Hand-over note after the visit to the buyer

The buyer wants a robot vacuum cleaner that also mops, with a small charging dock. It is for flats with hard floors, rugs, pets and door sills. They plan 200,000 sets a year.

They are a plastics moulder with a toolroom of their own. Their tools take no more than four side actions, and they cannot cut gears. Motors and electronics are bought in. Parts and labour should stay under 95 euros a set.

What users need:
- It turns round in a 400 mm gap between chair legs, passes under furniture 105 mm off the floor, and weighs at most 3.5 kg empty.
- It crosses sills of 18 mm and cleans at 0.25 m/s or more.
- It maps rooms and finds its way, also in the dark.
- It runs three hours of standard cleaning on a charge. Rated power is 45 W and suction 4,000 Pa.
- It carries 0.4 kg of water and dust, with room for at least 0.25 litres of water and 0.3 litres of dust.
- Pet hair can be cleared from the main brush without tools.

What it must fit:
- Battery voltage is 14.76 V nominal, as in the buyer's other floor machines, so that their service benches suit.
- The dock runs from their 24 V, 1 A wall adapter with a 5.5 x 2.1 mm plug. It recharges the robot overnight, in eight hours. It may be 180 mm wide and 105 mm high.
- A self-emptying station will follow. It sucks the dust out through a port in the middle of the robot's back. Measured over its walls, this is 54 mm wide and reaches from 16.2 to 36.5 mm above the floor.

## Design

I start with weight, because it loads everything else. I aim at 3.09 kg for the robot. With 0.4 kg of water and dust that is 3.49 × 9.81 = 34 N. On a rug with the mop on, I allow a tenth of that for rolling and 3 N for the cloth (6 N pressed, friction 0.5), so the drive must push about 6.4 N all day. The sill is the peak. A wheel of 35 mm radius against an 18 mm edge has a lever of √(35² − 17²) = 30.6 mm. With half the robot on it, that asks 17 × 0.0306 = 0.52 N m.

**A shape that can turn round**

A square front sweeps corners better. But at 346 mm wide its corners stand 173 × √2 = 245 mm from the centre, and it would need 490 mm to turn. So the body is round, inside a 350 mm circle, with both wheels on the cross diameter, 230 mm apart. A castor carries the nose. Only the side brush reaches further: its three stiff arms pass 179 mm from the centre, and the bristles beyond them bend.

For mapping, a camera would keep the top flat but fails in the dark. I take a spinning laser ranger and spend height on it: the deck ends at 77.5 mm and the turret at 95. Its cap stands on three 5 mm posts, which hide about 6% of the view. A round belt turns the head at 6:1 from a motor beside it.

The battery is four lithium cells in series, to give 14.76 V, and two in parallel: 14.76 × 4.93 = 73 Wh. Two rows in parallel are needed, since one would leave 12 W over three hours. The pack lies crosswise between castor and brush, opposite the water at the back.

**Wheels that climb**

The cost aim rules out brushless wheel motors, so each wheel has a small brushed one, which gives 3.5 mN m running and 20 stalled. It needs a reduction of about 60. Two stages would be 7.7 each, and a 12-tooth pinion of module 0.8 would then meet a gear 74 mm across, larger than the wheel. Three stages (44/12, 50/12 and 47/12) give 59.8 with no gear over 39 mm. At 73% efficiency that is 0.15 N m running and about 0.85 stalled. The two wheels push 2 × 0.15 / 0.035 = 8.6 N against the 6.4 needed, at 80 rpm or 0.29 m/s.

The gear case is itself the swinging arm. It pivots about the motor, 56 mm ahead of the axle, and drops the wheel 26 mm. A 13.4 N spring pulls on a lever 34.6 mm high, which leaves 13.4 × 34.6 / 56 = 8.3 N at the tyre. The case is glass-filled nylon for stiffness. A flanged sintered bush carries the 6 mm shaft close to the tyre's middle.

The buyer can't cut gears, so all are moulded, in nylon or acetal. The first gear serves three trains and the second gear four, which saves tools. Nylon runs on acetal in every pair. The roller motor's pinion is therefore nylon: an acetal one, like those of the other motors, would meet an acetal gear there, and acetal wears and squeaks on itself.

For sills, two 45-degree skids under the nose begin 21 mm up. The bumper's lower edge is arched to 21.5 mm there, and the tyre has 18 lugs to hook on the edge.

**Brushes and air**

The main roller is 40 mm across and 156 long, with rubber blades and bristles. It sits in a head that floats about a pivot 45 mm ahead of its axis, so it rises 6 mm over rugs. A fixed roller would either lift the wheels or miss the floor. The motor gives 8 mN m, which through 8.85:1 at 81% is 0.057 N m, or 2.9 N at the bristles. The driver's limit gives 0.19 N m. The guard snaps on, so hair comes off without tools. The side brush gets 0.026 N m, 0.3 N at its tips.

A silicone bellows joins the moving head to the bin. Air goes on through dust chamber and filter to a bought brushless blower rated at 4,000 Pa, then out through foam and a grille in the right flank. Only this motor is brushless: at 22,000 rpm brushes would wear out too soon.

The awkward joint is between bin and fan duct, because the bin slides past it. A seal parallel to the slide would be rubbed along its 47 mm length each time. A seal square to the slide has little room beside the bin. I set the faces at 20 degrees. The foam is squeezed 0.8 mm and comes free after 0.8 / sin 20° = 2.3 mm of pull.

**One box for dust and water**

Separate boxes would need two bays and two latches. I put the dust chamber in front and the water tank round the back of it, in one box that pulls out at the rear. It is smoked polycarbonate, so that the level shows, in two halves welded together. The tank top uses all four side actions: one core forms the air spout's bore, face and underside. Those of the other tools have still to be counted. Polycarbonate cracks under press fits, so its pins are bonded. A duct with a rubber flap leads to the emptying station's opening.

A small pump feeds a branching gutter on the mop plate. Its arms are equally long, so the four outlets share the water. Magnets hold the plate.

**Dock, wiring and building**

Contacts are cheaper than a charging coil, so two sprung leaves meet pads beside the castor. The charger gives the pack at most 1.14 A × 16.8 V = 19 W. The adapter's other 5 W must cover the charger's losses and the electronics, still to be added up; if they don't, the charge current must come down.

The main board lies over the battery with its plugs round the edge. Leads to the back run through two slotted combs, clear of the arms, and differing pole counts or pitches keep them from being swapped on the board, except for the two alike wheel leads.

At this volume most housings are injection moulded in ABS, with walls near 2 mm and draft of 0.6 to 1 degree. The chassis is the datum. Wheel arms, head, side drive, fan, pump, board and lidar go in from above, then bumper, bin and shell. Covers, battery, roller and mop follow from below. The battery door has five screws, the side brush one, and the castor pulls out by hand.

**Check against the brief**

- Turning in 400 mm: met, 358 mm over the side brush's arms, without the bristles. Height: met, 95 of 105 mm. Mass: 3.09 kg is the design figure, to be confirmed on the scales.
- Sill of 18 mm: to be tested. Torque suffices, 0.85 against 0.52 N m, but friction alone would not hold the tyre, so it depends on the lugs.
- Speed: met, 0.29 against 0.25 m/s. Mapping in the dark: the ranger brings its own light, but the mapping software isn't shown and must be tried on the robot.
- Three hours: to be tested. The pack allows 24 W on average; at 45 W it lasts 1.6 hours. The blower alone is rated at 30 W, so in standard cleaning the controller runs it at half speed, 11,000 rpm. Its power goes with the cube of the speed, which makes 30 / 8 = 3.8 W. The other motors' ratings come to 16.8 W, so 24.3 − 16.8 − 3.8 = 3.7 W is left for the electronics. The roller motor needs more than its 8 W, though: 8 mN m at 9,000 rpm is 7.5 W at the shaft. If the real draws add up to over 24.3 W, the roller must be slowed. Suction goes with the square, and drops to about 1,000 Pa. Before release a charge must be shown to last three hours that way, and what the robot still picks up at that speed has to be tested too.
- Rated 45 W: to be tested. The motors' ratings add up to 47 W before the electronics, so the controller reads the whole draw from a shunt and slows the fan to stay within 45 W. With every other motor at its rating, the fan gets 45 − 16.8 − 3.7 = 24.5 W.
- Suction: missed with every other motor at its rating, as the fan's 24.5 W then give about 4,000 × (24.5 / 30)^(2/3) = 3,500 Pa. The blower has its full 30 W, and its rated 4,000 Pa, while the other motors take no more than 11 W; the value at the floor is to be tested. To close the miss, the blower must reach 4,000 Pa on 24.5 W, or the buyer be asked for more than 45 W.
- Payload of 0.4 kg: to be tested. The drive's loads above include it, but it lies about 124 mm behind the axle and takes 0.4 × 9.81 × 124 / 122 = 4 N off the castor, so, unless the mop or the tail roller helps to carry the tail, the empty robot's centre of gravity must lie over 0.4 × 124 / 3.09 = 16 mm ahead of the axle. That has to be worked out, and the balance with a full tank tried. Water: about 0.32 litres by estimate, to be measured. Dust: met, 126 × 88 × 26 mm under the filter, less the cut corners, is 0.28 litres, and the space behind the filter brings it to about 0.34.
- Main brush without tools: met. The side brush still needs a screwdriver.
- Battery voltage: met, 14.76 V. Adapter: 24 V and the plug fit; its 1 A isn't shown yet. Recharge: 4.93 / 1.14 = 4.3 hours plus the slow end of the charge; eight hours is to be confirmed by test.
- Dock: met, 156 mm wide and 92 high, within 180 and 105.
- Emptying port: met, 54 × 20.3 mm over its walls. The clear mouth is 51 × 17.3 mm, and behind it the flap's seat narrows to 42 × 8.5 mm. Flow is to be tested with the station.
- Cost: not costed; parts and labour must be priced against the 95 euros before release. Brushed motors, shared gears and plain contacts serve it.

Some weak spots stay open. The dock has no ballast: its friction is about 0.35 × 9.81 × 0.5 = 1.7 N, less than the bumper springs' 2.2 N, so it must stand against a wall or gain over 0.1 kg of ballast. Only a labyrinth keeps hair out of the wheel bearings; if pet hair passes it in trials, a felt ring must be added. The roller motor's pinion meets its gear at 4.5 m/s, faster than any other pair here, and needs a life test.

design.py (build123d, millimetres) builds the pieces and their assembly, and ends with product, the parts list, where each made piece names the folder of its shop programs. Its other words: bodies: what moves as one, the first standing still; joins: how the copies of a body hold; joints: a tree, each at 0 in the pose drawn; stops: copies that meet at the end of a range; couples: gears, screws, belts and cables; followers: pushed along until they touch; rolls: how it runs on the floor; springs: their two ends; cables: drawn only; order: each copy with the way it comes from, and how far; show: about six seconds of the product at work; along: threaded on before the wire is fixed; bends: pressed aside as the other moves; limbs: a latch, tab or flap that bends as part of its piece; yearly: how many are made in a year; spec: the ratings, loads, sizes and flows of such a product; drives: what moves each axis; tools: tool points with their payload. Part 1 of 5:

FILE: design.py
"""+y is forward, +x the robot's right, the floor is z = 0."""
import math

from build123d import *


# ---- Moulding and screws
WALL = 2
DRAFT, DEEP_DRAFT = 1, 0.6  # degrees: on walls to 20 deep, and on deeper ones
SHUT_OFF = 3.5  # degrees: on edges along which the mould's halves shut on each other
COVE, RIB_COVE, LAND = WALL / 2, WALL / 4, 0.7  # radii in the corners between walls and at the roots of ribs, and the land on an edge that would run out thin
PRESS, TIGHT = 0.04, 0.08  # interference of a part that is also trapped, and of one that only its fit holds
PEG_SQUEEZE = 0.4  # rubber pegs are this much thicker than their holes
BOSS, PILOT, CLEAR = 6, 2.3, 3.2  # for a 2.9 thread-forming screw
SMALL_BOSS, SMALL_PILOT, SMALL_CLEAR = 4.6, 1.75, 2.5  # for a 2.2 thread-forming screw
PIN = 2  # ISO 2338 pins carry gears, rollers and the lid
PIN_SEAT, PC_PIN_SEAT = PIN - 0.02, PIN + 0.05  # polycarbonate cracks under a press fit, so its pins are bonded
GLUE_GAP = 0.1
LEAD_IN = 0.4  # chamfer on bores, sockets and spigots that are fitted by machine
WASHER_D, WASHER_T = 9, 0.8  # ISO 7093 M3

# ---- Upper shell, top panel and keys
SHELL_R, SKIRT_Z, SHOULDER_Z, RIM_Z = 171.3, 10, 73.5, 76.5
SKIRT_WALL = 2.2
SHELL_END_Y, SKIRT_CORNER = -13, 3
GROOVE_Z = 73.8
DECK_R, DECK_Z, PANEL_Z, TOP_Z = 152.5, 73, 75, 77.5
BAY_ANGLE, BAND_Z = 36.3, 66.3  # the bin's opening begins this far behind the cross axis, and is this high
LID_RIB = 1.2
GRILLE_FROM, GRILLE_TO, GRILLE_COLUMNS, GRILLE_BLIND = -34.2, -11.2, 18, 2
GRILLE_Z, GRILLE_PITCH, GRILLE_ROWS, BLIND_DEPTH = 20, 4, 11, 1.1
DIAMOND_W, DIAMOND_H, DIAMOND_FULL, DIAMOND_FADE = 5.2, 5, 9, 0.04  # ahead of that column each is smaller by this share
PANEL_R, PANEL_CHAMFER, TURRET_CHAMFER = 162, 1.5, 0.8
CHANNEL_W, CHANNEL_SLOPE, CHANNEL_DEPTH, CHANNEL_FROM, CHANNEL_FULL = 84, 4, 1, 42, 85
PANEL_PEGS, PANEL_PEG = [(120, 60), (-120, 60), (90, -115), (-90, -115)], 3
PEG_FLOAT = 0.8  # room for unlike shrinkage, each way, round a peg or spigot that is far from the one that locates
KEY_W, KEY_R0, KEY_R1, KEY_CORNER = 53, 67, 82, 2.5  # the arcs are concentric with the turret
KEYS = [(10.5, 103.5), (-10.5, 103.5)]
KEY_FLANGE = (73.6, 74.8)  # it has play under the panel
KEY_BOARD, KEY_BOARD_Y, KEY_BOARD_Z = (56, 26), 96.5, 66.1
KEY_SCREWS = [(23, 87.5), (-23, 87.5)]
BOARD_T, TACT_H = 1.6, 4.3

# ---- Turret and lidar
TURRET = (0, 30)
TURRET_R, HEIGHT = 38, 95
SLOT_Z0, SLOT_Z1, POST_W, POST_ANGLES = 79, 86.5, 5, (-30, 90, 210)
TRIM_D, TRIM_T = 73.4, 0.5
CAP_Z, CAP_EAR_R, CAP_EAR_ANGLES, CAP_LEDGE_R = 69, 43, (70, 190, 310), 35  # the cap stands on a ledge sunk in the deck
PROP_D, PROP_BORE = 7.6, 4.8  # tubes under the deck stand on the lidar's feet
LIDAR_Z, LIDAR_BASE_R = 56, 37
LIDAR_REAR, LIDAR_FRONT = [(42, -21.5), (-42, -21.5)], [(26, 69), (-26, 69)]
LIDAR_BEARING, LIDAR_BEARING_Z = (20, 32, 7), 59  # 6804
TABLE_Z, TABLE_R, HOOD_TOP = 66.5, 33, 90.5
BELT_Z, BELT_CORD, BELT_LARGE, BELT_SMALL, BELT_SPAN, BELT_ANGLE = 64, 1.5, 60, 10, 48, 155
INDEX_R, INDEX_TEETH, INDEX_TOOTH, HOME_TOOTH = 23, 15, 0.6, 0.3  # slotted ring; the widths of its teeth are in pitches
COIL_D, COIL_T = 16, 2
RANGER_Z, RANGER_SCREWS, SCAN_Z, LENS_X, LENS_D = 73, [(22, -8), (-22, -8)], 83, 12, 9

# ---- Bumper
BUMPER_R, BUMPER_FOOT_R, BUMPER_Z, BUMPER_END_Y = 172.2, 173.2, 13, -1
BUMPER_LIP_R, BUMPER_LIP_Z = 156.5, 72  # the lip runs under the top panel, and meets the deck's rim at the end of the travel
BUMPER_TRAVEL, BUMPER_FAN = 4, 55  # it gives this far in any direction up to this angle from straight back, and yaws
BUFFER_ANGLES, BUFFER_W, BUFFER_TOP = (13, 56), 2.4, 28  # low stops on the chassis, which take a blow with the deck's rim
WINDOW_X, WINDOW_Z, WINDOW_H, WINDOW_FROM_Y = 167.5, 46, 21, 25
WINDOW_TIP_Y, WINDOW_TIP_R, WINDOW_FULL_Y, WINDOW_FLANGE = 42.6, 6, 57, 1.5  # its round ends, seen from the side
CUSHION_R, CUSHION_TOP, CUSHION_ANGLE = 175, 17, 8.5
ARCH_Y, ARCH_Z, CUSHION_END = 157.5, 21.5, 62  # in front the lower edge clears a step
STRIP_R, STRIP_Z, STRIP_END = 159.5, 9.8, (57, 155)
STRIP_SCREW_R, STRIP_SCREW_ANGLES = 169, (6, 40, 61)
STRIP_PEGS, STRIP_PEG = [(62, 147), (153, 20)], 4  # the springs centre them in the tips of fan-shaped windows
RETURN_X, RETURN_Z, RETURN_Y0, RETURN_Y1, RETURN_D = 62, 19.5, 130, 155, 8  # return springs

# ---- Chassis and bottom cover
COVER_Z, BASE_Z, FLOOR_Z = 10, 12, 14
NOSE = (0, -BUMPER_TRAVEL)  # the front of the chassis is concentric with the bumper when that is pushed in
CHASSIS_R, NOSE_R, FENCE_R, COVER_R, COVER_Y = 169, 166, 161.7, 155, 46
COVER_PILOT = (0, 53)  # the sprue's boss also locates the bottom cover
SKID_X, SKID_Z, SKID_TIP, SKID_HEEL = 24, 6.5, (168.5, 21), 128  # two skids of 45 degrees lift the nose onto a 20 mm step
FENCE_ARCS = [(-2.5, 22), (54, 64.3), (71, 109), (115.7, 150), (158, 182.5)]
BAY_WALL, BAY_GAP, BAY_FRONT_TOP, BAY_TOP = 2.6, 0.3, 55, 71.6
BAY_FLARE, BIN_NOSE = (1.6, 5), (1.5, 4)  # chamfers on the bay's mouth and the bin's front corners: across and along
TOWERS = [(s * x, y) for x, y in ((88, -27), (153.5, -21), (139, -50), (77, 116)) for s in (1, -1)]
TOWER_D, TOWER_BORE, TOWER_TOP = 10.8, 7.2, 62
COVER_SCREWS = [(s * x, y) for x, y in ((52, 54), (57, 117), (94, 112)) for s in (1, -1)]
REAR_COVER = (-102, -21, -45)  # y of its back, of its front, and of the notches behind the wheels
REAR_SCREWS = [(s * x, y) for x, y in ((88, -44), (150, -53), (112, -96)) for s in (1, -1)]
RIB = 1.8
RIBS = [((-62, 43), (62, 43), 34), *[((x, 43.6), (x, 65), 30) for x in (-20, 20, 60, -60)], *[((x, 107), (x, 154), 40) for x in (-27, 27)],  # ends, and height
        ((-154, -26), (-150, -51), 20), *[((-96, y), (x, y), 24) for x, y in ((-112, 78), (-123, 100))], ((-108, 78), (-108, 115), 24), ((-112, -50), (-134, -50), 19)]
HEAD_OPENING = (-98, 100.8, -17, 41)
PACK, PACK_Y, PACK_ROOF = (135, 38, 38), 86.3, 50.7  # eight 18650 cells, 4S2P
PLUG_POCKET, PLUG_POCKET_ROOF = (-95, -66, 71, 104), 30  # finger room and the slack of the pack's lead, at the bay's left end
PACK_LEAD, PACK_SOCKET_Z, PACK_SOCKET_EAR, LEAD_PLUG_Z = (-78, 87.5), 36, 11.5, 18  # the socket is screwed on from above, and hangs through the roof
DOOR, DOOR_EAR_R, DOOR_EAR_ROOT = (-104, 83, 63, 107.5), 4.5, 8
DOOR_EARS = [(s * x, PACK_Y + way * 24) for x, way in ((42, -1), (64, 1)) for s in (1, -1)]  # screws close beside the bay carry the pack
DOOR_SCREWS = [*DOOR_EARS, (-99.5, 86)]
MAIN_BOARD, MAIN_BOARD_Y, MAIN_BOARD_Z = (136, 66), 109, 56.5
MAIN_SCREWS = [(63, 81), (-63, 81), (63, 103), (-63, 103)]
MAIN_RESTS, MAIN_CORNER = [(28, 134), (-28, 134)], 14  # its front corners are cut off
PH, XH = (2, 4.5, 8), (2.5, 5.75, 9.8)  # JST plugs, mated: pitch, depth, height
PACK_PLUG, ROLLER_PLUG, FAN_PLUG = (5, (-62, 116), 90), (2, (34, 81), 0), (4, (47.5, 89), 0)  # the three XH plugs on the main board: poles, place, turn
PLUGS = {  # its PH plugs: each lead fits one socket only, but for the wheels', whose poles are alike
    "charge": (2, (-27, 136), 0), "side brush": (3, (63, 93), 90), "keys": (5, (-16, 136), 0), "aft": (7, (-49, 91), 0),
    "right wheel": (8, (48, 81), 0), "left wheel": (8, (-48, 81), 180), "lidar": (9, (-19, 80), 0), "right sensors": (10, (43, 136), 0), "left sensors": (11, (-44, 136), 0)}
DOCK_PLUGS = {"supply": (2, (-20, 8), 0), "contacts": (3, (-1, 8), 0)}
COMB_Y, LANES, COMB_SLOT, COMB_Z = 70.5, [66, 70, 74, 78, 82, 86], 2.8, (68, 72.5)  # the leads that run aft lie in these lanes
COMBS = [LANES[:2], [-x for x in LANES]]  # the slots of the two combs that hold them
CLIFF, CLIFF_R, CLIFF_ANGLES = (14, 7, 7), 156.6, (34.6, 73, 107, 145.4)
CLIFF_EAR, EAR_Z, EAR_T = 6.2, 20, 1.2  # cliff sensors, speaker and coupling are screwed down by their ears
STAND_R, STAND_PITCH, STAND_PIN = 160.1, 9.5, 2.35  # a moulded pin and a screw hold each switch and sensor on its stand
SWITCH_T, SWITCH_HINGE, SWITCH_LEVER, SWITCH_LIFT = 6.4, (-8.6, 7.6), 16, 18  # from the middle of its holes
SWITCH_REST, SWITCH_PRESSED = 12.7, 9.2  # its lever stands at 12.7, operates at 11.2 +-0.4, and lies flat at 7.6
SENSOR_PLUG = (6.5, 4.5, 3.5)  # a JST ZH socket with its plug: along its poles, along its wires, thickness
BUMP_SWITCH_ANGLES, BUMP_SWITCH_Z, CAM_W, CAM_OFFSET = (59, 121), 58.5, 12, 7
EYE_ANGLES, EYE_Z, EYE_SIZE, EYE_PLUG = (18.5, 90), 43, (16, 7, SWITCH_T), 4
BIN_EYE_X = -60
CONTACT_X, CONTACT_Y, PAD_W, PAD_L, PAD_T, PAD_TAB, PAD_TAB_H = 42, 124, 16, 18, 0.5, 4.8, 12  # the tabs are DIN 46244, 4.8 x 0.5
RECEPTACLE_Z, RECEPTACLE_H = 15, 12
SPEAKER, SPEAKER_D, SPEAKER_PLUG, SPEAKER_EARS = (-127, -70), 28, 9, (17.5, 45)  # the last are the ears' radius and direction
PUMP_X, PUMP_Y, PUMP_Z, PUMP_D, PUMP_L = -95, -87, 26, 20, 36
CRADLE_W, CRADLE_Y0, CRADLE_Y1 = 25, -71, -57
COUPLING_Y0, COUPLING_Y1, COUPLING_W, SPIGOT_D, SPIGOT_L = -104, -101.5, 19, 3.6, 6
COUPLING_SCREW = (-82.5, -99)
DRIP, HOSE_D, HOSE_BORE = (-120, -91), 5, 3

# ---- Gears: module, teeth, profile shift
PINION, FIRST_WHEEL = (0.5, 12, 0.4), (0.5, 44, -0.4)
FIRST_PINION, SECOND_WHEEL = (0.6, 12, 0.4), (0.6, 50, -0.4)
SECOND_PINION = (0.8, 12, 0.4)
WHEEL_GEAR, SIDE_GEAR, ROLLER_GEAR = (0.8, 47, -0.4), (0.8, 24, -0.4), (0.8, 34, -0.4)
ROLLER_PINION = (0.6, 16, 0.4)
BACKLASH = 0.16  # modules
CASE_FLOOR, CASE_TOP, LID_TOP = 2.8, 14.5, 17  # levels in a gear case, from the motor's seat
FIRST_LEVELS, SECOND_LEVELS, OUTPUT_LEVELS = (2.9, 3.3, 7.3, 14.3), (2.9, 9.3, 13.8, 14.3), (3.2, 8.9)
GEAR_HUB, GATE_R, THRUST_D, GATE_RELIEF = 8, 3.2, 4.4, (9.4, 0.5)  # a gear's hub bears inside its pin gate, whose stub runs in a groove of this diameter and depth
PINION_Z, PINION_L, PINION_CAP, PIN_FOOT = 3, 5, 0.8, 1  # the motor's shaft bottoms on the cap of a blind bore
ROLLER_PINION_Z, SIDE_PINION_GAP = 6.3, 0.5
SHAFT_D, SHAFT_PLAY, SHAFT_HEX, SHAFT_THREAD, SHAFT_LEVELS = 6, 0.04, 5, 6, (-15.2, -10.2, 1.2, 8.6)
COLLAR_D, COLLAR_T, SHAFT_TIP = 8, 1, 2.2  # the last is the radius at which the chamfers end
BUSH_D, BUSH_L, BUSH_FLANGE, BUSH_FLANGE_T = 10, 10, 14, 2
BUSH_SEAT, BUSH_SEAT_Z = 9.95, (BUSH_FLANGE_T - BUSH_L, CASE_FLOOR)  # reamed, so that it grips over its whole length

# ---- Motors: can diameter and length, boss diameter and height, shaft diameter and length, screw spacing and thread
WHEEL_MOTOR = (24.4, 30.8, 6.4, 2, 2, 8, 17, 3)
ROLLER_MOTOR = (27.7, 37.8, 10, 2, 2.3, 12, 16, 2.5)
SIDE_MOTOR = (24.4, 18.5, 6.4, 1.2, 2, 7.5, 17, 2)
LIDAR_MOTOR = (24.4, 12.3, 6.2, 1.2, 2, 9, 16, 2)
MOTOR_THREAD = 3.6  # depth of the tapped holes

# ---- Wheel modules
WHEEL_D, WHEEL_W, WHEEL_X, RIM_D = 70, 18, 115, 58
LUGS, LUG_DEPTH, LUG_GAP, RIM_KEYS = 18, 3, 4.6, 6
ARM_X, PIVOT_Z, ARM_DROP = 125.5, 30, 27
ARM_NOSE_R, ARM_END_R, SLEEVE_L, STUB_D = 14.5, 22, 24, 8
ARM_SCREWS = [(-11, 0), (40.5, 17.5), (40.5, -17.5)]
LEVER, LEVER_LEAN, LEVER_W, HOOK_D = 36, 16, 10, 4.4
HOOK_FLAT, HOOK_LIP = 1.5, (1.8, 2.8, 1.5)  # the spring's hook bears on a flat this far from the pin's axis, behind a lip (reach, width, thickness)
WHEEL_SPRING_D, WHEEL_SPRING_X, ANCHOR_Y = 7.5, 135.5, -30
HOUSING = (102, 146.4, -39, 74)
HOUSING_SCREWS = [(124, -41), (148.4, 8), (121, 76)]
WHEEL_OPENING = (104.8, 143.6, -36.5, 58.5)
DROP_SWITCH_X, DROP_SWITCH_SEAT = 120.5, 1.8

# ---- Castor
CASTOR_Y, CASTOR_TRAIL, CASTOR_D, CASTOR_W = 132.5, 10, 20, 13
FORK_R, FORK_TOP, WELL_R, WELL_ROOF, STEM_TOP = 20, 26, 23, 29, 46
AXLE_SEAT, AXLE_THROAT, AXLE_SLIT = PIN - TIGHT, 1.4, (1, 5)  # the roller's pin snaps up into the cheeks, whose prongs grip it
STEM_D, STEM_PLAY, STEM_FOOT, STEM_HEAD, STEM_END = 5, 0.2, 24, (8, 1.6), 49.5
CLIP_WIRE, CLIP_GAP, CLIP_GROOVE, CLIP_Z, GROOVE_W = 0.6, 2.5, 4, STEM_TOP + 0.5, 0.7  # a pull closes the grip ring into its groove

# ---- Floating head and roller
ROLLER_Y, ROLLER_Z, ROLLER_D, CORE_D, CORE_BORE, CORE_X = 12, 20, 40, 20, 13, 78
BLADE_T, BLADE_ROOT, BLADE_SWEEP, BLADE_RING = 1.6, 8, 3.5, (17, 3)  # rings at the core's ends tie the blades together: their bore and width
SQUARE, END_FLANGE, END_PLUG = 7, 1.5, 8
CHAMBER_R, HEAD_LEFT, HEAD_RIGHT, HEAD_Z = 21.5, -95, 82, 4.5
FLOAT_Y, FLOAT_ARM_X, TRUNNION_D, HEAD_SAG, HEAD_FLOAT = 57, 68, 5, 1, 7.5
SADDLE_X, KEEPER_Y = 73, 51.2
HANGER_X, CATCH_X, CATCH_W = 64, 52, 8
GUARD_RAMP = (38.5, HEAD_Z - WALL), (44, 8)
THROAT_W, THROAT_Z, THROAT_H, NOZZLE_Y, NOZZLE_BEAD = 48, 26.5, 14, -15.5, (0.6, 1.2)
COLLAR_Y0, COLLAR_Y1 = -29.4, -27.6  # chassis and lidar base hold the bellows' neck between them
BELLOWS_T, FOLD_W, FOLD_PITCH, FOLD_DEPTHS = 0.8, 3.4, 5.8, (3, 6)  # the folds are deeper above than below
FLANGE_W, FLANGE_T = 1.6, 1.4  # behind the collar; it squeezes the seal on the bin by a third
TRAIN_ANGLE, CASE_EAR = 57, 24.5
DRIVE_BEARING, IDLE_BEARING = (12, 21, 5), (4, 9, 4)  # 6801, 684
CAP_X0, CAP_X1 = -86.5, -80.5
MOUTH_Y0, MOUTH_Y1, SCRAPER_Y, SCRAPER_RIVETS = -1, 26, -5.5, range(-72, 73, 18)

# ---- Side brush
SIDE_BRUSH, SIDE_REACH, SIDE_ANGLE = (112, 94), 80, -13
SIDE_Z, SIDE_ROOF, SIDE_TRAIN = 21.7, 20.6, (154.5, 240, 110)  # gearbox, and the directions from shaft to shaft
SIDE_SCREWS, SIDE_EARS = [(4, -13.5), (-8, 24), (-37, -9)], [(-33, -24), (-24, 27)]
SIDE_HUB_D, SIDE_HUB_Z, TUFT_R, FERRULE = 20, 4.7, 27, (7, 2.6)
FERRULE_SEAT_Z = SIDE_HUB_Z + 2  # the ferrules' barbs are sunk in the hub's arms, and pass under the bumper strip's screw

# ---- Fan and duct
FAN, FAN_R, FAN_Z0, FAN_Z1, FAN_INLET, IMPELLER_R = (91, -71), 33, 28, 46, 30, 27
FAN_OUTLET_ANGLE, FAN_EAR_R, FAN_EAR_ANGLES, GROMMET_H = 25, 39, (32, 112, 225), 6
DUCT_Z0, DUCT_Z1, DUCT_W, DUCT_WALL, DUCT_MOUTH_X = 47.4, 63, 42, 1.6, 66.3
MITRE, MITRE_SQUEEZE = 20, 0.8  # the duct and the bin's spout meet at this angle to the slide, so that the bin touches the seal only as it latches
MITRE_W, MITRE_Z0, MITRE_Z1 = 46, 46.4, 64.6  # their flanges: width along the slide, foot and top
MITRE_SEAL_L, MITRE_SEAL_WEB = 47, 3.1
SNOUT_L, SNOUT_W, EXHAUST_AT, EXHAUST_WALL = 38, 24, 36.5, [TOWERS[4], (166, -26)]  # a wall round the fan's snout shuts off a chamber behind the grille
MUFFLER_R, MUFFLER_ANGLE, MUFFLER = 162.6, -22, (52, 58.4, 4)  # a sheet of open-cell foam stands across that chamber
DUCT_EAR_R, DUCT_EAR_ANGLES, FOAM_T = 30.4, (72, 252), 2

# ---- Bin, tank and mop
BIN_R, BIN_Z, SEAM_Z, BIN_TOP, BIN_ANGLE = 171.5, 14.2, 42, 66, 36.6
BIN_FRONT, WING_Y, WING_KNEE, DUST_LEFT, DUST_RIGHT, DUST_BACK = -32, -107, 112, -75, 55, -124
ROOF_Z, LID_Z, FILTER_BACK, FILTER_Z0, FILTER_Z1 = 62, 63.4, -92, 42, 50.5
FILTER_GAP, FILTER_SEAL_Z, FILTER_SEAL_H, FILTER_RESTS = 1.6, 44, 3, (-44, -80)
OUTLET_W, OUTLET_Z0, OUTLET_Z1 = 38, 49.2, 60
SPOUT_Z, SPOUT_GAP = 47, 2  # the underside of the outlet's spout, and its room in the bay's wall
HINGE_Y, HINGE_Z, HINGE_R, HINGE_X, KNUCKLE_W, LID_OPEN = -28.5, 63, 2.4, (50, -70), 7, 268
FILL, FILL_D = (102, -121), 14
VALVE_Z, VALVE_D = 21.5, 8
WELD_H = 0.8  # it locates the two halves and melts in the weld
PORT_W, PORT_Z0, PORT_Z1, PORT_FRAME = 54, 16.2, 36.5, (1.4, 0.6)  # the last is a rebate round the port: width and depth
REBATE_ANGLE, REBATE_Z, REBATE_DEPTH = 53, 18.5, 0.6  # along the lower edge of each wing, from its end to this angle behind the cross axis
STEP_Z, STEP_DEPTH = 55.5, 0.3  # the tank's wall is set back above this line
FLAP_T, FLAP_PEG, FLAP_PEG_X, FLAP_OPEN = 1, 2, 16, 75
BUTTON_X, BUTTON_Z, BUTTON_W, BUTTON_H, BUTTON_BAR = 62.8, 55.5, 24.2, 13, (14, 3.6)
BUTTON_EAR_Y, BUTTON_TAIL_Y, BUTTON_TRAVEL, BUTTON_SPRING_D = -149, -135, 2.6, 6
TAIL_GUIDE, GUIDE_SCREWS = 2.3, [(s * 8, -139.3) for s in (1, -1)]  # the height of the channel for a button's tail, between its rails and its keeper
LIFTER, LIFTER_D, LIFTER_FLANGE, LIFTER_TRAVEL = (9.9, -129), 7, (8.6, 1.2), 6.2  # beside each button a sprung plunger throws the lid up
BUTTON_POCKET_W, AIR_WAY = 30, 2.6  # the tank's air passes ahead of each button's pocket to the filler
HOOK_Y, HOOK_T, HOOK_W, HOOK_BARB = -143.5, 2, 6, 2
LATCH_W, LATCH_Y, LATCH_Z, LATCH_LIP_Y = 33, -168, 47, -172.5
LATCH_TRAVEL, LATCH_POST_Y, LATCH_FOOT_Z, LATCH_HOOK_TOP, LATCH_RAMP = 3, -159.5, 58, 68.8, 4.6
LATCH_RUNNER = 2.2  # on each edge of the latch, in a slot of the tank
TAIL_Y, TAIL_Z, TAIL_D, TAIL_W = -166.5, 5.3, 9.4, 9  # it carries the tail only when the mop is off
APRON_R, APRON_ANGLE, APRON_Z = 170.3, 21, 7.3
MOP_R, MOP_Z, MOP_TOP, MOP_END, MOP_NOTCH = 175, 2, 8.8, (160, -102), (30, -152)
MOP_FRONT, MOP_RAMP, MOP_LIP_Z, MOP_LIP_W = (112, -54), 35, 1, 3  # front and flanks are ramped, down to a lip that covers the cloth's edge
CLOTH_SQUEEZE = 0.8  # the cloth is this much thicker than its room, and the sprung wheels leave 3 to 6 N on it
OUTLET_PITCH, OUTLET_D, GUTTER_W, GUTTER_PITCH, GUTTER_H = 70, 1.2, 3.6, 5, 4.5  # four outlets
MAGNETS, MAGNET_D, MAGNET_T = [(88, -128), (-88, -128)], 8, 3

# ---- Dock
DOCK_Y, DOCK_L, DOCK_W, DOCK_H, DOCK_TOP_T = 202.2, 156, 55, 92, 2.5
DOCK_WALL = 3
BAND_FOOT, BAND_END_Y, BAND_CORNER = 32, 6, 6
NOTCH_W, NOTCH_H, NOTCH_Y = 8, 7, 3
LAMP_W, LAMP_T = 5, 1.6
DOCK_FOOT, DOCK_BASE_TOP, TONGUE_W, TONGUE_Y, TONGUE_NOTCH = 1.5, 5.5, 104, -92, (44, -48)
DOCK_TOWERS, DOCK_TOWER_TOP = [(54, 0), (-54, 0)], 78
DOCK_FEET = [(42, 17.6), (-42, 17.6), (38, -82), (-38, -82)]
DOCK_BOARD, DOCK_BOARD_Z, DOCK_POSTS = (70, 26), 42, [(30, 0), (-30, 0)]
LEAF_W, LEAF_T, LEAF_R, LEAF_SCREW_Y, LEAF_KNEE_Y, LEAF_NOSE, LEAF_FALL = 8, 0.4, 2, -44, -52, 9, 20
LEAF_Z, LEAF_SEAT_L = 7, 22  # each leaf lies on a raised seat, which keeps the tip of its screw off the floor
NICHE, NICHE_Y, JACK_Z, NUT_T = (36, 26), 6, 22, 2  # the jack hangs in a niche under the dock, so that the dock stands flat against the wall
CORD_Y, CORD_W, CORD_BEND_X = 9.6, 4.6, 60  # a groove leads the cord to the notch at either end


# ---- Places that follow from the sizes
def polar(r, angle, at=(0, 0)):
    return at[0] + r * math.cos(math.radians(angle)), at[1] + r * math.sin(math.radians(angle))


def tan(angle):
    return math.tan(math.radians(angle))


def centres(a, b):
    """Centre distance of two gears."""
    return a[0] * (a[1] + b[1]) / 2


def meshed(gear, turn, toward, other):
    """How the other gear must stand to mesh with one that stands at turn, seen in the direction toward."""
    return toward + 180 + ((toward - turn) * gear[1] + 180) / other[1]


FIRST_AT = centres(PINION, FIRST_WHEEL)
SECOND_AT = FIRST_AT + centres(FIRST_PINION, SECOND_WHEEL)
ARM = SECOND_AT + centres(SECOND_PINION, WHEEL_GEAR)
ARM_TILT = math.degrees(math.asin((WHEEL_D / 2 - PIVOT_Z) / ARM))
PIVOT_Y = polar(ARM, ARM_TILT)[0]
LEVER_TIP = polar(LEVER, 90 - LEVER_LEAN, (PIVOT_Y, PIVOT_Z))
HOUSING_ROOF = WHEEL_D / 2 + ARM_END_R
HOUSING_TOP = HOUSING_ROOF + WALL
DROP_SWITCH = (DROP_SWITCH_X, polar(LEVER, 90 - LEVER_LEAN + ARM_DROP, (PIVOT_Y, PIVOT_Z))[0] - LEVER_W / 2 - SWITCH_PRESSED)  # the hanging arm's lever presses it head-on
DROP_SWITCH_Z = HOUSING_TOP + DROP_SWITCH_SEAT
ROLLER_SECOND = polar(centres(SECOND_PINION, ROLLER_GEAR), TRAIN_ANGLE)
ROLLER_MOTOR_AT = polar(centres(ROLLER_PINION, SECOND_WHEEL), TRAIN_ANGLE, ROLLER_SECOND)
ROLLER_LID_SCREWS = [polar(18.4, -40), polar(19.6, 150, ROLLER_SECOND), polar(15.2, 120, ROLLER_MOTOR_AT), polar(15.2, 10, ROLLER_MOTOR_AT)]
SIDE_SECOND = polar(centres(SECOND_PINION, SIDE_GEAR), SIDE_TRAIN[0])
SIDE_FIRST = polar(centres(FIRST_PINION, SECOND_WHEEL), SIDE_TRAIN[1], SIDE_SECOND)
SIDE_MOTOR_AT = polar(FIRST_AT, SIDE_TRAIN[2], SIDE_FIRST)
LIDAR_MOTOR_AT = polar(BELT_SPAN, BELT_ANGLE)
CAP_EARS = [polar(CAP_EAR_R, a) for a in CAP_EAR_ANGLES]
CLIFF_SCREWS = [polar(CLIFF_R - CLIFF_EAR, a, NOSE) for a in CLIFF_ANGLES]
SPEAKER_SCREWS = [polar(SPEAKER_EARS[0], SPEAKER_EARS[1] + a, SPEAKER) for a in (0, 180)]
PACK_SOCKET_SCREWS = [(PACK_LEAD[0], PACK_LEAD[1] + s * PACK_SOCKET_EAR) for s in (1, -1)]
STRIP_SCREWS = [polar(STRIP_SCREW_R, a) for a in STRIP_SCREW_ANGLES]
SUNK_SCREWS = COVER_SCREWS + REAR_SCREWS + DOOR_SCREWS
STRIP_SEAT = STRIP_Z + 1.2
FAN_EARS = [polar(FAN_EAR_R, a) for a in FAN_EAR_ANGLES]
DUCT_EARS = [polar(DUCT_EAR_R, a) for a in DUCT_EAR_ANGLES]
DUCT_MOUTH = (DUCT_MOUTH_X, FAN[1])
SPOUT_MOUTH = polar(MITRE_SQUEEZE - FOAM_T, MITRE, DUCT_MOUTH)
SPOUT_TIP_X = SPOUT_MOUTH[0] + MITRE_W / 2 * tan(MITRE)
GROMMET_Z = FAN_Z0 - (GROMMET_H - WALL) / 2
KEEPER_Z = ROLLER_Z + TRUNNION_D / 2 + 0.2
POCKET_Z = LATCH_Z - LATCH_TRAVEL  # floor of the latch's pocket
BUTTON_BED, BUTTON_KEEPER_Z = BUTTON_Z - BUTTON_H / 2 - 0.2, BUTTON_Z + TAIL_GUIDE / 2
LIFTERS = [(s * BUTTON_X + LIFTER[0], LIFTER[1]) for s in (1, -1)]
BUTTON_SCREWS = [(s * BUTTON_X + x, y) for s in (1, -1) for x, y in GUIDE_SCREWS]
SIDES = (1, -1)

ALONG_X = Plane.YZ  # sketches in (y, z), raised along +x
ALONG_Y = Plane((0, 0, 0), x_dir=(0, 0, 1), z_dir=(0, 1, 0))  # sketches in (z, x), raised along +y


# ---- Sketches
def disc(d, at=(0, 0)):
    return Face(Wire.make_circle(d / 2, Plane((*at, 0))))


def discs(d, places):
    return Sketch([disc(d, at) for at in places])


def outline(points, r=0):
    """A closed outline; an entry of four numbers is an arc through the first two to the last two. r rounds every corner."""
    edges = []
    for last, point in zip([points[-1], *points], points):
        edges.append(Edge.make_three_point_arc(last[-2:], point[:2], point[2:]) if len(point) == 4 else Edge.make_line(last[-2:], point))
    face = Face(Wire(edges))
    face = face if face.normal_at().Z > 0 else Face(face.wrapped.Complemented())
    return rounded(face, r) if r else face


def rounded(sketch, r):
    face = sketch.face()
    return face.fillet_2d(r, face.vertices())


def rect(x0, x1, y0, y1, r=0):
    return outline([(x0, y0), (x1, y0), (x1, y1), (x0, y1)], r)


def tile(w, h, at=(0, 0), r=0, turn=0):
    """A rectangle about its centre."""
    return rect(-w / 2, w / 2, -h / 2, h / 2, r).moved(Location((*at, 0), turn))


def oval(a, ra, b, rb=None):
    """The outline of a belt round two circles."""
    rb = ra if rb is None else rb
    way = math.degrees(math.atan2(b[1] - a[1], b[0] - a[0]))
    spread = math.degrees(math.acos((ra - rb) / math.dist(a, b)))
    return outline([polar(rb, way - spread, b), (*polar(rb, way, b), *polar(rb, way + spread, b)), polar(ra, way + spread, a), (*polar(ra, way + 180, a), *polar(ra, way - spread, a))])


def slot_along_x(d, at):
    return oval((at[0] - PEG_FLOAT, at[1]), d / 2, (at[0] + PEG_FLOAT, at[1]))


def sector(r0, r1, a0, a1, at=(0, 0)):
    mid = (a0 + a1) / 2
    return outline([polar(r1, a0, at), (*polar(r1, mid, at), *polar(r1, a1, at)), polar(r0, a1, at), (*polar(r0, mid, at), *polar(r0, a0, at))])


def hexagon(across_flats):
    return outline([polar(across_flats / math.sqrt(3), 60 * k) for k in range(6)])


def combined(*sketches, less=(), within=None):
    with BuildSketch() as sketch:
        for one in sketches:
            add(one)
        for one in less:
            add(one, mode=Mode.SUBTRACT)
        if within:
            add(within, mode=Mode.INTERSECT)
    return sketch.sketch


def ring(outer, inner, at=(0, 0)):
    return combined(disc(outer, at), less=[disc(inner, at)])


def grown(sketch, by):
    return combined(Face(sketch.face().outer_wire().offset_2d(by, Kind.INTERSECTION)))


def teeth(gear):
    """Involute teeth of 20 degrees, the first one on +x."""
    module, count, shift = gear
    pitch = module * count / 2
    base, tip, root = pitch * math.cos(math.radians(20)), pitch + module * (1 + shift), pitch - module * (1.25 - shift)
    involute = lambda r: math.tan(a := math.acos(min(base / r, 1))) - a
    half = lambda r: math.degrees((math.pi / 2 + 2 * shift * tan(20) - BACKLASH / 2) / count + involute(pitch) - involute(r))
    foot = max(root, base)
    mid = foot + 0.45 * (tip - foot)
    points = []
    for k in range(count):
        on = lambda r, side: polar(r, 360 * k / count + side * half(r))
        points += [on(root, -1), *[on(foot, -1)] * (foot > root), (*on(mid, -1), *on(tip, -1)), on(tip, 1), (*on(mid, 1), *on(foot, 1)), *[on(root, 1)] * (foot > root)]
    return outline(points)


# ---- Features
def raised(sketch, z0, z1, draft=None, on=Plane.XY):
    """The sketch extruded from z0 to z1, its walls leaning in toward z1. Walls to 3 deep need no draft."""
    depth = abs(z1 - z0)
    draft = (0 if depth <= 3.01 else DRAFT if depth <= 20 else DEEP_DRAFT) if draft is None else draft
    solids = []
    for face in sketch.faces():
        solid = Solid.extrude(face.moved(Location((0, 0, z0))), (0, 0, z1 - z0))
        if draft:
            walls = [f for f in solid.faces() if abs(f.normal_at().Z) < 0.5]
            solid = solid.draft(walls, Plane((0, 0, z0), z_dir=(0, 0, z1 - z0)), draft)
        solids.append(solid.moved(on.location))
    return solids[0] if len(solids) == 1 else Part(solids)


def pad(sketch, z0, z1, draft=None, on=Plane.XY):
    add(raised(sketch, z0, z1, draft, on))


def pocket(sketch, z0, z1, draft=None, on=Plane.XY):
    add(raised(sketch, z0, z1, draft, on), mode=Mode.SUBTRACT)


def coved(sketch, z0, z1, draft=None, on=Plane.XY, r=COVE):
    """The room of a pocket whose walls meet its floor, at z1, in a radius."""
    rooms = [room.fillet(r, room.edges().filter_by_position(Axis.Z, z1 - 0.01, z1 + 0.01)).moved(on.location) for room in raised(sketch, z0, z1, draft).solids()]
    return rooms[0] if len(rooms) == 1 else Part(rooms)


def hollow(sketch, z0, z1, draft=None, on=Plane.XY, r=COVE):
    add(coved(sketch, z0, z1, draft, on, r), mode=Mode.SUBTRACT)


def rounded_room(room, mouth):
    """A passage with a radius in every corner but those round its mouth, the face that lies first along this axis."""
    room = room.solid()
    return room.fillet(COVE, room.edges() - room.faces().sort_by(mouth)[0].edges())


def footed(sketch, z0, z1, draft=None, r=COVE):
    """Walls that stand on a floor at z0, with a radius round their roots."""
    floor = raised(tile(4 * SHELL_R, 4 * SHELL_R), z0, z0 - math.copysign(WALL, z1 - z0))
    for wall in raised(sketch, z0, z1, draft).solids():
        both = (floor + wall).solid()
        roots = [edge for wire in both.faces().filter_by(Axis.Z).sort_by(Axis.Z)[1].inner_wires() for edge in wire.edges()]
        add(both.fillet(r, roots) - floor)


def lead_in(sketch, mouth, way, on=Plane.XY):
    """Chamfers the mouth of a bore of this section, which runs that way along z."""
    pocket(grown(sketch, LEAD_IN), mouth, mouth + way * LEAD_IN, 45, on)


def spigot(sketch, z0, z1, draft=0):
    """A plug from z0 with a chamfered end at z1."""
    neck = z1 - math.copysign(LEAD_IN, z1 - z0)
    pad(sketch, z0, neck, draft)
    pad(grown(sketch, -abs(neck - z0) * tan(draft)) if draft else sketch, neck, z1, 45)


def bonded_bore(d, shoulder, mouth):
    """A bearing's seat, with room for the adhesive; its draft is the lead-in."""
    pocket(disc(d + GLUE_GAP / 2), shoulder, mouth, -DRAFT)


def spun(profile, arc=360, start=0):
    """A profile of (radius, z) revolved about z."""
    return Solid.revolve(outline(profile).moved(Plane.XZ.location), arc, Axis.Z).moved(Location((0, 0, 0), start))


def bosses(places, z0, z1, pilot_to, small=False):
    """Screw bosses from z0 to their seat at z1, with pilots from the seat."""
    pad(discs((SMALL_BOSS if small else BOSS) + abs(z1 - z0) * tan(DEEP_DRAFT), places), z0, z1, DEEP_DRAFT)
    pocket(discs(SMALL_PILOT if small else PILOT, places), z1, pilot_to, DEEP_DRAFT)


def towers(places, z0, z1, outer=TOWER_D, bore=TOWER_BORE):
    """Hollow posts on a floor, open from below."""
    footed(discs(outer, places), z0, z1, DEEP_DRAFT)
    pocket(discs(bore, places), z0 - WALL, z1 - WALL, DEEP_DRAFT)


def posts(places, z0, z1):
    """Towers that end in a boss for a small screw from above."""
    towers(places, z0, z1 - 6, 8.4, 5)
    bosses(places, z1 - 6, z1, z1 - 6.5, small=True)


def skids(profile, root, edge, draft=None):
    """A pair of ribs with this side view, thickest at the level of their root."""
    side_view = raised(outline(profile), -2 * SKID_X, 2 * SKID_X, 0, ALONG_X)
    return [solid for side in SIDES for solid in (side_view & raised(tile(WALL, 400, (side * SKID_X, 0)), root, edge, draft)).solids()]


def mirrored(places):
    return [(s * x, y) for s in SIDES for x, y in places]


def motor_seat(motor, at, turn, z0, z1):
    """The holes for a motor's centring boss and its two screws."""
    pocket(disc(motor[2] + 0.1, at), z0, z1, 0)
    pocket(discs(motor[7] + 0.3, motor_screws(motor, at, turn)), z0, z1, 0)
    if z1 - z0 > WALL + 0.1:
        pocket(discs(2 * motor[7] + 0.4, motor_screws(motor, at, turn)), z1, z0 + WALL)


def motor_screws(motor, at, turn):
    return [polar(motor[6] / 2, turn + a, at) for a in (0, 180)]


def stand_holes(at, turn):
    """The places of a stand's pin and of its screw."""
    return [polar(STAND_PITCH / 2, turn + a, at) for a in (180, 0)]


def stand(at, turn, z0, z1, pilot_to):
    pin, screw = stand_holes(at, turn)
    bosses([screw], z0, z1, pilot_to, small=True)
    pad(disc(SMALL_BOSS - 0.6 + (z1 - z0) * tan(DEEP_DRAFT), pin), z0, z1, DEEP_DRAFT)
    spigot(disc(STAND_PIN - GLUE_GAP, pin), z1, z1 + 3)


# ---- Upper shell, panel and turret
def skirt_r(z):
    return SHELL_R + (SHOULDER_Z - z) * tan(DEEP_DRAFT)


def shell_room():
    top = GROOVE_Z - 0.2
    return spun([(0, SKIRT_Z), (skirt_r(SKIRT_Z) - SKIRT_WALL, SKIRT_Z), (skirt_r(top) - SKIRT_WALL, top), (0, top)])


def bin_opening():
    return raised(sector(PANEL_R, SHELL_R + 6, BAY_ANGLE - 180, -BAY_ANGLE), SKIRT_Z, BAND_Z)


def grille(by):
    """Diamond holes in staggered columns, which fade out forward; the rearmost columns and the lowest row are blind."""
    holes = []
    for column in range(GRILLE_COLUMNS):
        angle = GRILLE_FROM + (GRILLE_TO - GRILLE_FROM) * column / (GRILLE_COLUMNS - 1)
        size = 1 - DIAMOND_FADE * max(column - DIAMOND_FULL, 0)
        for row in range(1 - column % 2, GRILLE_ROWS, 2):
            z, blind = GRILLE_Z + row * GRILLE_PITCH, column < GRILLE_BLIND or row == 0
            x, y = polar(skirt_r(z), angle)
            w, h = polar(size * DIAMOND_W / 2, angle)[0] + by, size * DIAMOND_H / 2 + by
            diamond = outline([(y - w, z), (y, z - h), (y + w, z), (y, z + h)])
            floor = x - (BLIND_DEPTH if blind else 3 * SKIRT_WALL)
            hole = raised(diamond, floor - 3 * blind, x + 3, 0, ALONG_X)
            holes.append(hole.split(Plane((floor, y, z), z_dir=(*polar(1, angle), 0))) if blind else hole)
    return holes


def key_outline(by=0):
    return rounded(combined(sector(KEY_R0 - by, KEY_R1 + by, 45, 135, TURRET), within=tile(KEY_W + 2 * by, 400)), KEY_CORNER + by)


def cap_well(by=0):
    """The recess in the deck for the turret cap's foot and ears, with room at their tips for the stub of its gate."""
    return combined(disc(2 * (TURRET_R + 0.8 + by), TURRET), *[oval(polar(TURRET_R - 6, a, TURRET), 3.8 + by, polar(CAP_EAR_R + 0.6, a, TURRET)) for a in CAP_EAR_ANGLES])


def at_snout(along, across):
    """A place measured from the fan's axis, along its snout and across it."""
    return polar(across, FAN_OUTLET_ANGLE + 90, polar(along, FAN_OUTLET_ANGLE, FAN))


def exhaust_wall(thickness):
    corners = [at_snout(EXHAUST_AT, -FAN_R - 12), at_snout(EXHAUST_AT, SNOUT_W - FAN_R + 4), *EXHAUST_WALL]
    return combined(*[oval(a, thickness / 2, b) for a, b in zip(corners, corners[1:])])


def snout_slot(thickness, by):
    return tile(thickness, SNOUT_W + 2 * by, at_snout(EXHAUST_AT, SNOUT_W / 2 - FAN_R), turn=FAN_OUTLET_ANGLE)

def make_upper_shell(diamonds_by=0):
    inner = lambda z: skirt_r(z) - SKIRT_WALL
    with BuildPart() as shell:
        add(spun([(DECK_R - 2, DECK_Z), (158.5, DECK_Z), (159.7, GROOVE_Z - WALL), (165, GROOVE_Z - WALL), (168.2, SHOULDER_Z - 0.1), (inner(72.5), 72.5),
                  (inner(SKIRT_Z), SKIRT_Z), (skirt_r(SKIRT_Z), SKIRT_Z), (SHELL_R, SHOULDER_Z), (SHELL_R - 1.5, RIM_Z), (SHELL_R - 2.9, RIM_Z),
                  (166.6, 74.6, 164, GROOVE_Z), (161.5, GROOVE_Z), (160.3, PANEL_Z), (DECK_R - 2, PANEL_Z)], start=90))
        pocket(rect(-200, 200, SHELL_END_Y, 200), RIM_Z, SKIRT_Z)  # the bumper takes the front half
        end, r = SHELL_END_Y, SKIRT_CORNER
        pocket(combined(rect(end - r, end + 1, SKIRT_Z - 1, SKIRT_Z + r), less=[disc(2 * r, (end - r, SKIRT_Z + r))]), -200, 200, 0, ALONG_X)
        pad(disc(2 * DECK_R), DECK_Z, PANEL_Z)
        lid_ribs = combined(*[rect(x - LID_RIB / 2, x + LID_RIB / 2, -SHELL_R, y + LIFTER_D) for x, y in LIFTERS], within=disc(2 * (SHELL_R - 1)))
        pad(lid_ribs, SHOULDER_Z, BIN_TOP, DEEP_DRAFT)  # over the lifters: a lid that is released in the bay stays under the opening's edge
        pad(sector(DECK_R - WALL, DECK_R, 0, 180), DECK_Z, BUMPER_LIP_Z + 0.3)  # the rim that stops the bumper's lip
        add(bin_opening(), mode=Mode.SUBTRACT)
        pad(rect(-10, 10, LATCH_Y - 2, LATCH_Y - 0.1), SHOULDER_Z, BAND_Z, DEEP_DRAFT)  # the bin's latch catches here
        pad(Sketch([tile(1.4, 110, (x, -95)) for x in (-40, 0, 40)]), DECK_Z, BAND_Z + 3.5)  # ribs over the bay
        pad(Sketch([tile(1.4, 46, (x, -64)) for x in (-40, 40)]), DECK_Z, BIN_TOP, DEEP_DRAFT)  # they keep the bin down
        pad(combined(exhaust_wall(1.4), within=disc(2 * DECK_R + 12)), DECK_Z, BAY_TOP + 0.1)  # it closes the exhaust chamber
        bosses(TOWERS, DECK_Z, TOWER_TOP, DECK_Z)
        bosses(KEY_SCREWS, DECK_Z, KEY_BOARD_Z + BOARD_T, DECK_Z + 0.6, small=True)
        pad(cap_well(WALL), DECK_Z, CAP_Z - WALL)
        feet = LIDAR_REAR + LIDAR_FRONT
        add([raised(oval(TURRET, 0.7, at), DECK_Z, CAP_Z - WALL) for at in feet])  # ribs and tubes lead a push on the turret down to the chassis
        pad(discs(PROP_D, feet), DECK_Z, LIDAR_Z + WALL)
        pocket(discs(PROP_BORE, feet), LIDAR_Z + WALL, DECK_Z, DEEP_DRAFT)
        bosses([polar(CAP_EAR_R, a, TURRET) for a in CAP_EAR_ANGLES], CAP_Z - WALL, CAP_Z - 5.5, CAP_Z, small=True)
        pad(snout_slot(1.8, 0.2), DECK_Z, FAN_Z1 + 0.3)
        pad(Sketch([tile(7, 7, (s * (KEY_W / 2 + 1.5), KEY_BOARD_Y + 3)) for s in SIDES]), DECK_Z, DECK_Z - 2.4)  # stops under the key pad
        pocket(cap_well(), PANEL_Z, CAP_Z)
        pocket(disc(2 * CAP_LEDGE_R, TURRET), CAP_Z, CAP_Z - WALL)
        pocket(key_outline(1.7), DECK_Z - 0.4, PANEL_Z)
        pocket(tile(6, 2, polar(KEY_R1 + 1.7, 90, TURRET)), DECK_Z, PANEL_Z)  # room for the stub of the key pad's gate
        home, mate, *rear = PANEL_PEGS  # a hole locates the top panel, a slot clocks it, and the rear pegs stand free until the tape holds
        pocket(Sketch([disc(PANEL_PEG + 0.1, home), slot_along_x(PANEL_PEG + 0.1, mate), *discs(PANEL_PEG + 2 * PEG_FLOAT, rear).faces()]), DECK_Z, PANEL_Z)
        holes = grille(diamonds_by)
        add(holes + [hole.mirror(Plane.YZ) for hole in holes], mode=Mode.SUBTRACT)  # fan on the right; speaker on the left
    return shell.part


def make_top_panel():
    half, floor = CHANNEL_W / 2, TOP_Z - CHANNEL_DEPTH
    section = outline([(TOP_Z + CHANNEL_DEPTH, half + CHANNEL_SLOPE), (floor, half - CHANNEL_SLOPE), (floor, CHANNEL_SLOPE - half), (TOP_Z + CHANNEL_DEPTH, -half - CHANNEL_SLOPE)])
    with BuildPart() as panel:
        add(spun([(0, PANEL_Z), (PANEL_R, PANEL_Z), (PANEL_R, TOP_Z - PANEL_CHAMFER), (PANEL_R - PANEL_CHAMFER, TOP_Z), (0, TOP_Z)]))
        pocket(section, CHANNEL_FULL, PANEL_R + 1, 0, ALONG_Y)
        add(Solid.extrude(section.moved(ALONG_Y.offset(CHANNEL_FULL).location), (0, CHANNEL_FROM - CHANNEL_FULL, CHANNEL_DEPTH * 1.05)), mode=Mode.SUBTRACT)  # it fades out beside the turret
        pocket(disc(2 * TURRET_R + 1.4, TURRET), PANEL_Z, TOP_Z)
        pocket(disc(2 * (TURRET_R + 0.7 + TURRET_CHAMFER), TURRET), TOP_Z, TOP_Z - TURRET_CHAMFER, 45)
        pocket(key_outline(0.3), PANEL_Z, TOP_Z)
        pad(discs(PANEL_PEG, PANEL_PEGS), PANEL_Z, DECK_Z)
    return panel.part


def make_key_pad():
    with BuildPart() as keys:
        pad(key_outline(), KEY_FLANGE[1], TOP_Z - CHANNEL_DEPTH + 0.1)
        pad(key_outline(1.5), *KEY_FLANGE)
        pad(discs(3, KEYS), KEY_FLANGE[0], KEY_BOARD_Z + BOARD_T + TACT_H)
    return keys.part


def cap_r(z):
    return TURRET_R + (HEIGHT - z) * tan(DRAFT)


def cap_room():
    return coved(disc(2 * (cap_r(CAP_Z) - WALL)), CAP_Z, HEIGHT - TRIM_T - WALL, DRAFT)


def make_turret_cap():
    recess = TRIM_D / 2 + 0.1
    with BuildPart() as cap:
        add(spun([(0, CAP_Z), (cap_r(CAP_Z), CAP_Z), (cap_r(HEIGHT - 0.7), HEIGHT - 0.7), (TURRET_R - 0.6, HEIGHT), (recess, HEIGHT), (recess, HEIGHT - TRIM_T), (0, HEIGHT - TRIM_T)], start=90))
        pad(Sketch([oval(polar(TURRET_R - 2, a), 3.5, at) for a, at in zip(CAP_EAR_ANGLES, CAP_EARS)]), CAP_Z, CAP_Z + WALL)
        add(cap_room(), mode=Mode.SUBTRACT)
        pocket(discs(SMALL_CLEAR, CAP_EARS), CAP_Z, CAP_Z + WALL)
        slot = spun([(TURRET_R - 4, SLOT_Z0 + 0.2), (TURRET_R + 2, SLOT_Z0 - 0.1), (TURRET_R + 2, SLOT_Z1 + 0.1), (TURRET_R - 4, SLOT_Z1 - 0.2)], start=90)
        w, r = POST_W / 2, 2
        waist = combined(rect(-w - r, w + r, SLOT_Z0 - 1, SLOT_Z1 + 1), less=[rect(s * w, s * (w + 3 * r), SLOT_Z0 - 0.15, SLOT_Z1 + 0.15, r) for s in SIDES])
        post = raised(waist, TURRET_R - 6, TURRET_R + 4, 0, ALONG_X)
        add(slot.cut(*[post.rotate(Axis.Z, a) for a in POST_ANGLES]).solids(), mode=Mode.SUBTRACT)
    return cap.part


def make_trim_disc():
    with BuildPart() as trim:
        with BuildSketch():
            Circle(TRIM_D / 2)
        extrude(amount=TRIM_T)
    return trim.part


# ---- Bumper
def bumper_r(z):
    return BUMPER_FOOT_R + (BUMPER_R - BUMPER_FOOT_R) * (z - BUMPER_Z) / (SHOULDER_Z - BUMPER_Z)


def bumper_shell(out, into, z0=BUMPER_Z, z1=SHOULDER_Z):
    """What lies between two depths under the bumper's face."""
    return spun([(max(bumper_r(z0) - into, 0), z0), (bumper_r(z0) - out, z0), (bumper_r(z1) - out, z1), (max(bumper_r(z1) - into, 0), z1)], start=-90)


def window_prism(by=0):
    """The infrared window seen from the front, narrowing forward."""
    x, z0, z1 = WINDOW_X - LAND + by, WINDOW_Z - WINDOW_H / 2 - by, WINDOW_Z + WINDOW_H / 2 + by
    front = outline([(z0, x - 3.5), (WINDOW_Z, x, z1, x - 3.5), (z1, 3.5 - x), (WINDOW_Z, -x, z0, 3.5 - x)], 3)
    return raised(front, WINDOW_FROM_Y, CUSHION_R, DEEP_DRAFT, ALONG_Y)


def window_ends(out=CUSHION_R):
    """The opening's round ends are cut square to the flanks, and leave the wall a land there."""
    half = WINDOW_H / 2 - LAND
    end = combined(oval((WINDOW_TIP_Y + WINDOW_TIP_R, WINDOW_Z), WINDOW_TIP_R, (WINDOW_FULL_Y, WINDOW_Z), half), tile(2 * half, 2 * half, (WINDOW_FULL_Y + half, WINDOW_Z)))
    return [raised(end, side * (WINDOW_X - 12), side * out, 0, ALONG_X) for side in SIDES]


def make_bumper():
    inner = lambda z: bumper_r(z) - SKIRT_WALL
    with BuildPart() as bumper:
        add(spun([(inner(BUMPER_Z), BUMPER_Z), (BUMPER_FOOT_R, BUMPER_Z), (BUMPER_R, SHOULDER_Z), (BUMPER_R - 1.6, RIM_Z), (BUMPER_R - 3, RIM_Z), (167.3, 74.6, 164.5, GROOVE_Z),
                  (BUMPER_LIP_R, GROOVE_Z), (BUMPER_LIP_R, BUMPER_LIP_Z + 0.3), (inner(BUMPER_LIP_Z), BUMPER_LIP_Z)], 200, -10))
        fillet(bumper.edges().filter_by_position(Axis.Z, BUMPER_LIP_Z - 0.01, BUMPER_LIP_Z + 0.01), COVE)  # under the lip
        pocket(rect(-200, 200, -60, BUMPER_END_Y), BUMPER_Z, RIM_Z, 0)
        add([window_prism(), *window_ends()], mode=Mode.SUBTRACT)
        add([raised(oval(at, SMALL_BOSS / 2, (1.02 * at[0], 1.02 * at[1])), RETURN_Z, BUMPER_Z, DEEP_DRAFT) for at in mirrored(STRIP_SCREWS)])  # bosses, webbed to the wall
        pocket(discs(SMALL_PILOT, mirrored(STRIP_SCREWS)), BUMPER_Z, RETURN_Z, DEEP_DRAFT)
        for side in SIDES:  # seats and pegs of the return springs
            at = (RETURN_Z, side * RETURN_X)
            pad(combined(tile(RETURN_D + 1, 1.8, at), tile(1.8, RETURN_D + 1, at)), RETURN_Y1 + 6.2, RETURN_Y1, on=ALONG_Y)
            pad(combined(tile(RETURN_D - 2, 1.5, at), tile(1.5, RETURN_D - 2, at)), RETURN_Y1, RETURN_Y1 - 5, 2, ALONG_Y)
        add(bumper_shell(-5, 0, z1=RETURN_Z + RETURN_D), mode=Mode.SUBTRACT)
        pocket(outline([(ARCH_Y - 1, BUMPER_Z - 1), (200, BUMPER_Z - 1), (200, ARCH_Z), (ARCH_Y + ARCH_Z - BUMPER_Z, ARCH_Z)]), -100, 100, 0, ALONG_X)
        angle = BUMP_SWITCH_ANGLES[0]  # flat pads work the switches' levers wherever the bumper has floated to
        ends = [polar(CAM_OFFSET + s * CAM_W / 2, angle - 90, polar(STAND_R + SWITCH_REST, angle, NOSE)) for s in SIDES]
        cams = Sketch([outline([(s * x, y) for x, y in (*ends, *[(x, y + 6) for x, y in ends[::-1]])]) for s in SIDES])
        pad(combined(cams, within=disc(2 * BUMPER_R - SKIRT_WALL)), BUMP_SWITCH_Z + 0.4, BUMP_SWITCH_Z + SWITCH_T - 0.4, 0)
    return bumper.part


def make_bumper_window():
    with BuildPart() as window:
        add(window_prism(-0.05) & bumper_shell(0, SKIRT_WALL))
        band = raised(tile(WINDOW_H + 2 * WINDOW_FLANGE, 4 * WINDOW_X, (WINDOW_Z, 0)), WINDOW_FROM_Y, CUSHION_R, DEEP_DRAFT, ALONG_Y)
        add(band & bumper_shell(SKIRT_WALL, SKIRT_WALL + 1))  # flange behind the wall, with square ends
    return window.part


def make_right_strip():
    top = BASE_Z - 0.2
    with BuildPart() as strip:
        add(spun([(STRIP_R, STRIP_Z), (BUMPER_R - 0.5, STRIP_Z), (BUMPER_FOOT_R, top - 0.5), (BUMPER_FOOT_R, top), (STRIP_R, top)], 90))  # its edge is ramped
        add(raised(rect(STRIP_END[0], 200, -10, STRIP_END[1]), 0, BUMPER_Z, 0), mode=Mode.INTERSECT)
        pad(discs(SMALL_BOSS, STRIP_SCREWS), top, BUMPER_Z)
        pad(Sketch([oval((x, y), STRIP_PEG, polar(STRIP_R + 4, math.degrees(math.atan2(y, x)))) for x, y in STRIP_PEGS]), STRIP_Z, top)
        spigot(discs(STRIP_PEG, STRIP_PEGS), top, FLOOR_Z - 0.1)
        pocket(discs(SMALL_CLEAR, STRIP_SCREWS), STRIP_Z, BUMPER_Z, DEEP_DRAFT)
        pocket(discs(SMALL_BOSS, STRIP_SCREWS), STRIP_Z, STRIP_SEAT)
        pocket(disc(SIDE_HUB_D + 2 * BUMPER_TRAVEL + 2, SIDE_BRUSH), STRIP_Z, top)  # room for the side brush's hub
    return strip.part


def make_left_strip():
    with BuildPart() as strip:
        add(mirror(make_right_strip(), Plane.YZ, mode=Mode.PRIVATE))
    return strip.part


def make_bumper_cushion():
    foot, heel = BASE_Z - 0.5, STRIP_SCREW_R + SMALL_BOSS / 2 + 0.1  # the strip squeezes its foot by a fifth
    with BuildPart() as cushion:
        add(spun([(heel, foot), (CUSHION_R, foot), (CUSHION_R - 0.1, CUSHION_TOP - 0.8), (CUSHION_R - 0.9, CUSHION_TOP), (bumper_r(CUSHION_TOP), CUSHION_TOP), (BUMPER_FOOT_R, BUMPER_Z), (heel, BUMPER_Z)],
                 CUSHION_END - CUSHION_ANGLE, CUSHION_ANGLE))
    return cushion.part


# ---- Chassis and bottom cover
def bin_line(by=0):
    """The bin's plan without its round back, grown by so much."""
    corner = polar(BIN_R - 6, -BIN_ANGLE)
    right = [(WING_KNEE, WING_Y), corner, polar(BIN_R + 30, -BIN_ANGLE), (BIN_R, -BIN_R - 30)]
    plan = outline([(DUST_RIGHT, BIN_FRONT), (DUST_RIGHT, WING_Y), *right, *[(-x, y) for x, y in right[::-1]], (DUST_LEFT, WING_Y), (DUST_LEFT, BIN_FRONT)])
    return grown(plan, by) if by else plan


def on_nose(r, angle, w, h, corner=0):
    """A rectangle that lies along the chassis's front edge."""
    return tile(w, h, polar(r, angle, NOSE), corner, angle - 90)


def pack_outline(by):
    return tile(PACK[0] + 1.2 + 2 * by, PACK[1] + 1.5 + 2 * by, (0, PACK_Y), 2 + by)


def ramp_y(z):
    """Where the skids' ramp is at this height."""
    return SKID_TIP[0] + 0.4 - (SKID_TIP[1] - z)


def door_outline(by=0):
    x0, x1, y0, y1 = DOOR
    ears = [oval((x, y + math.copysign(DOOR_EAR_ROOT, PACK_Y - y)), DOOR_EAR_ROOT + by, (x, y), DOOR_EAR_R + by) for x, y in DOOR_EARS]
    return combined(rect(x0 - by, x1 + by, y0 - by, y1 + by, 3 + by), *ears)


def plug_pocket(by=0):
    x0, x1, y0, y1 = PLUG_POCKET
    return rect(x0 - by, x1, y0 - by, y1 + by)


def pack_socket_outline(by=0):
    pitch, depth, _ = XH
    return tile(depth + 1.2 + 2 * by, pitch * (PACK_PLUG[0] + 1) + 2 * by, PACK_LEAD)


def peg_window(at):
    """Room for a bumper peg: it starts in the tip, and its stops come before the back of the window."""
    fan = outline([at, polar(BUMPER_TRAVEL + 0.6, -90 - BUMPER_FAN, at), (*polar(BUMPER_TRAVEL + 0.6, -90, at), *polar(BUMPER_TRAVEL + 0.6, BUMPER_FAN - 90, at))])
    return Face(fan.outer_wire().offset_2d(STRIP_PEG / 2 + 0.02))
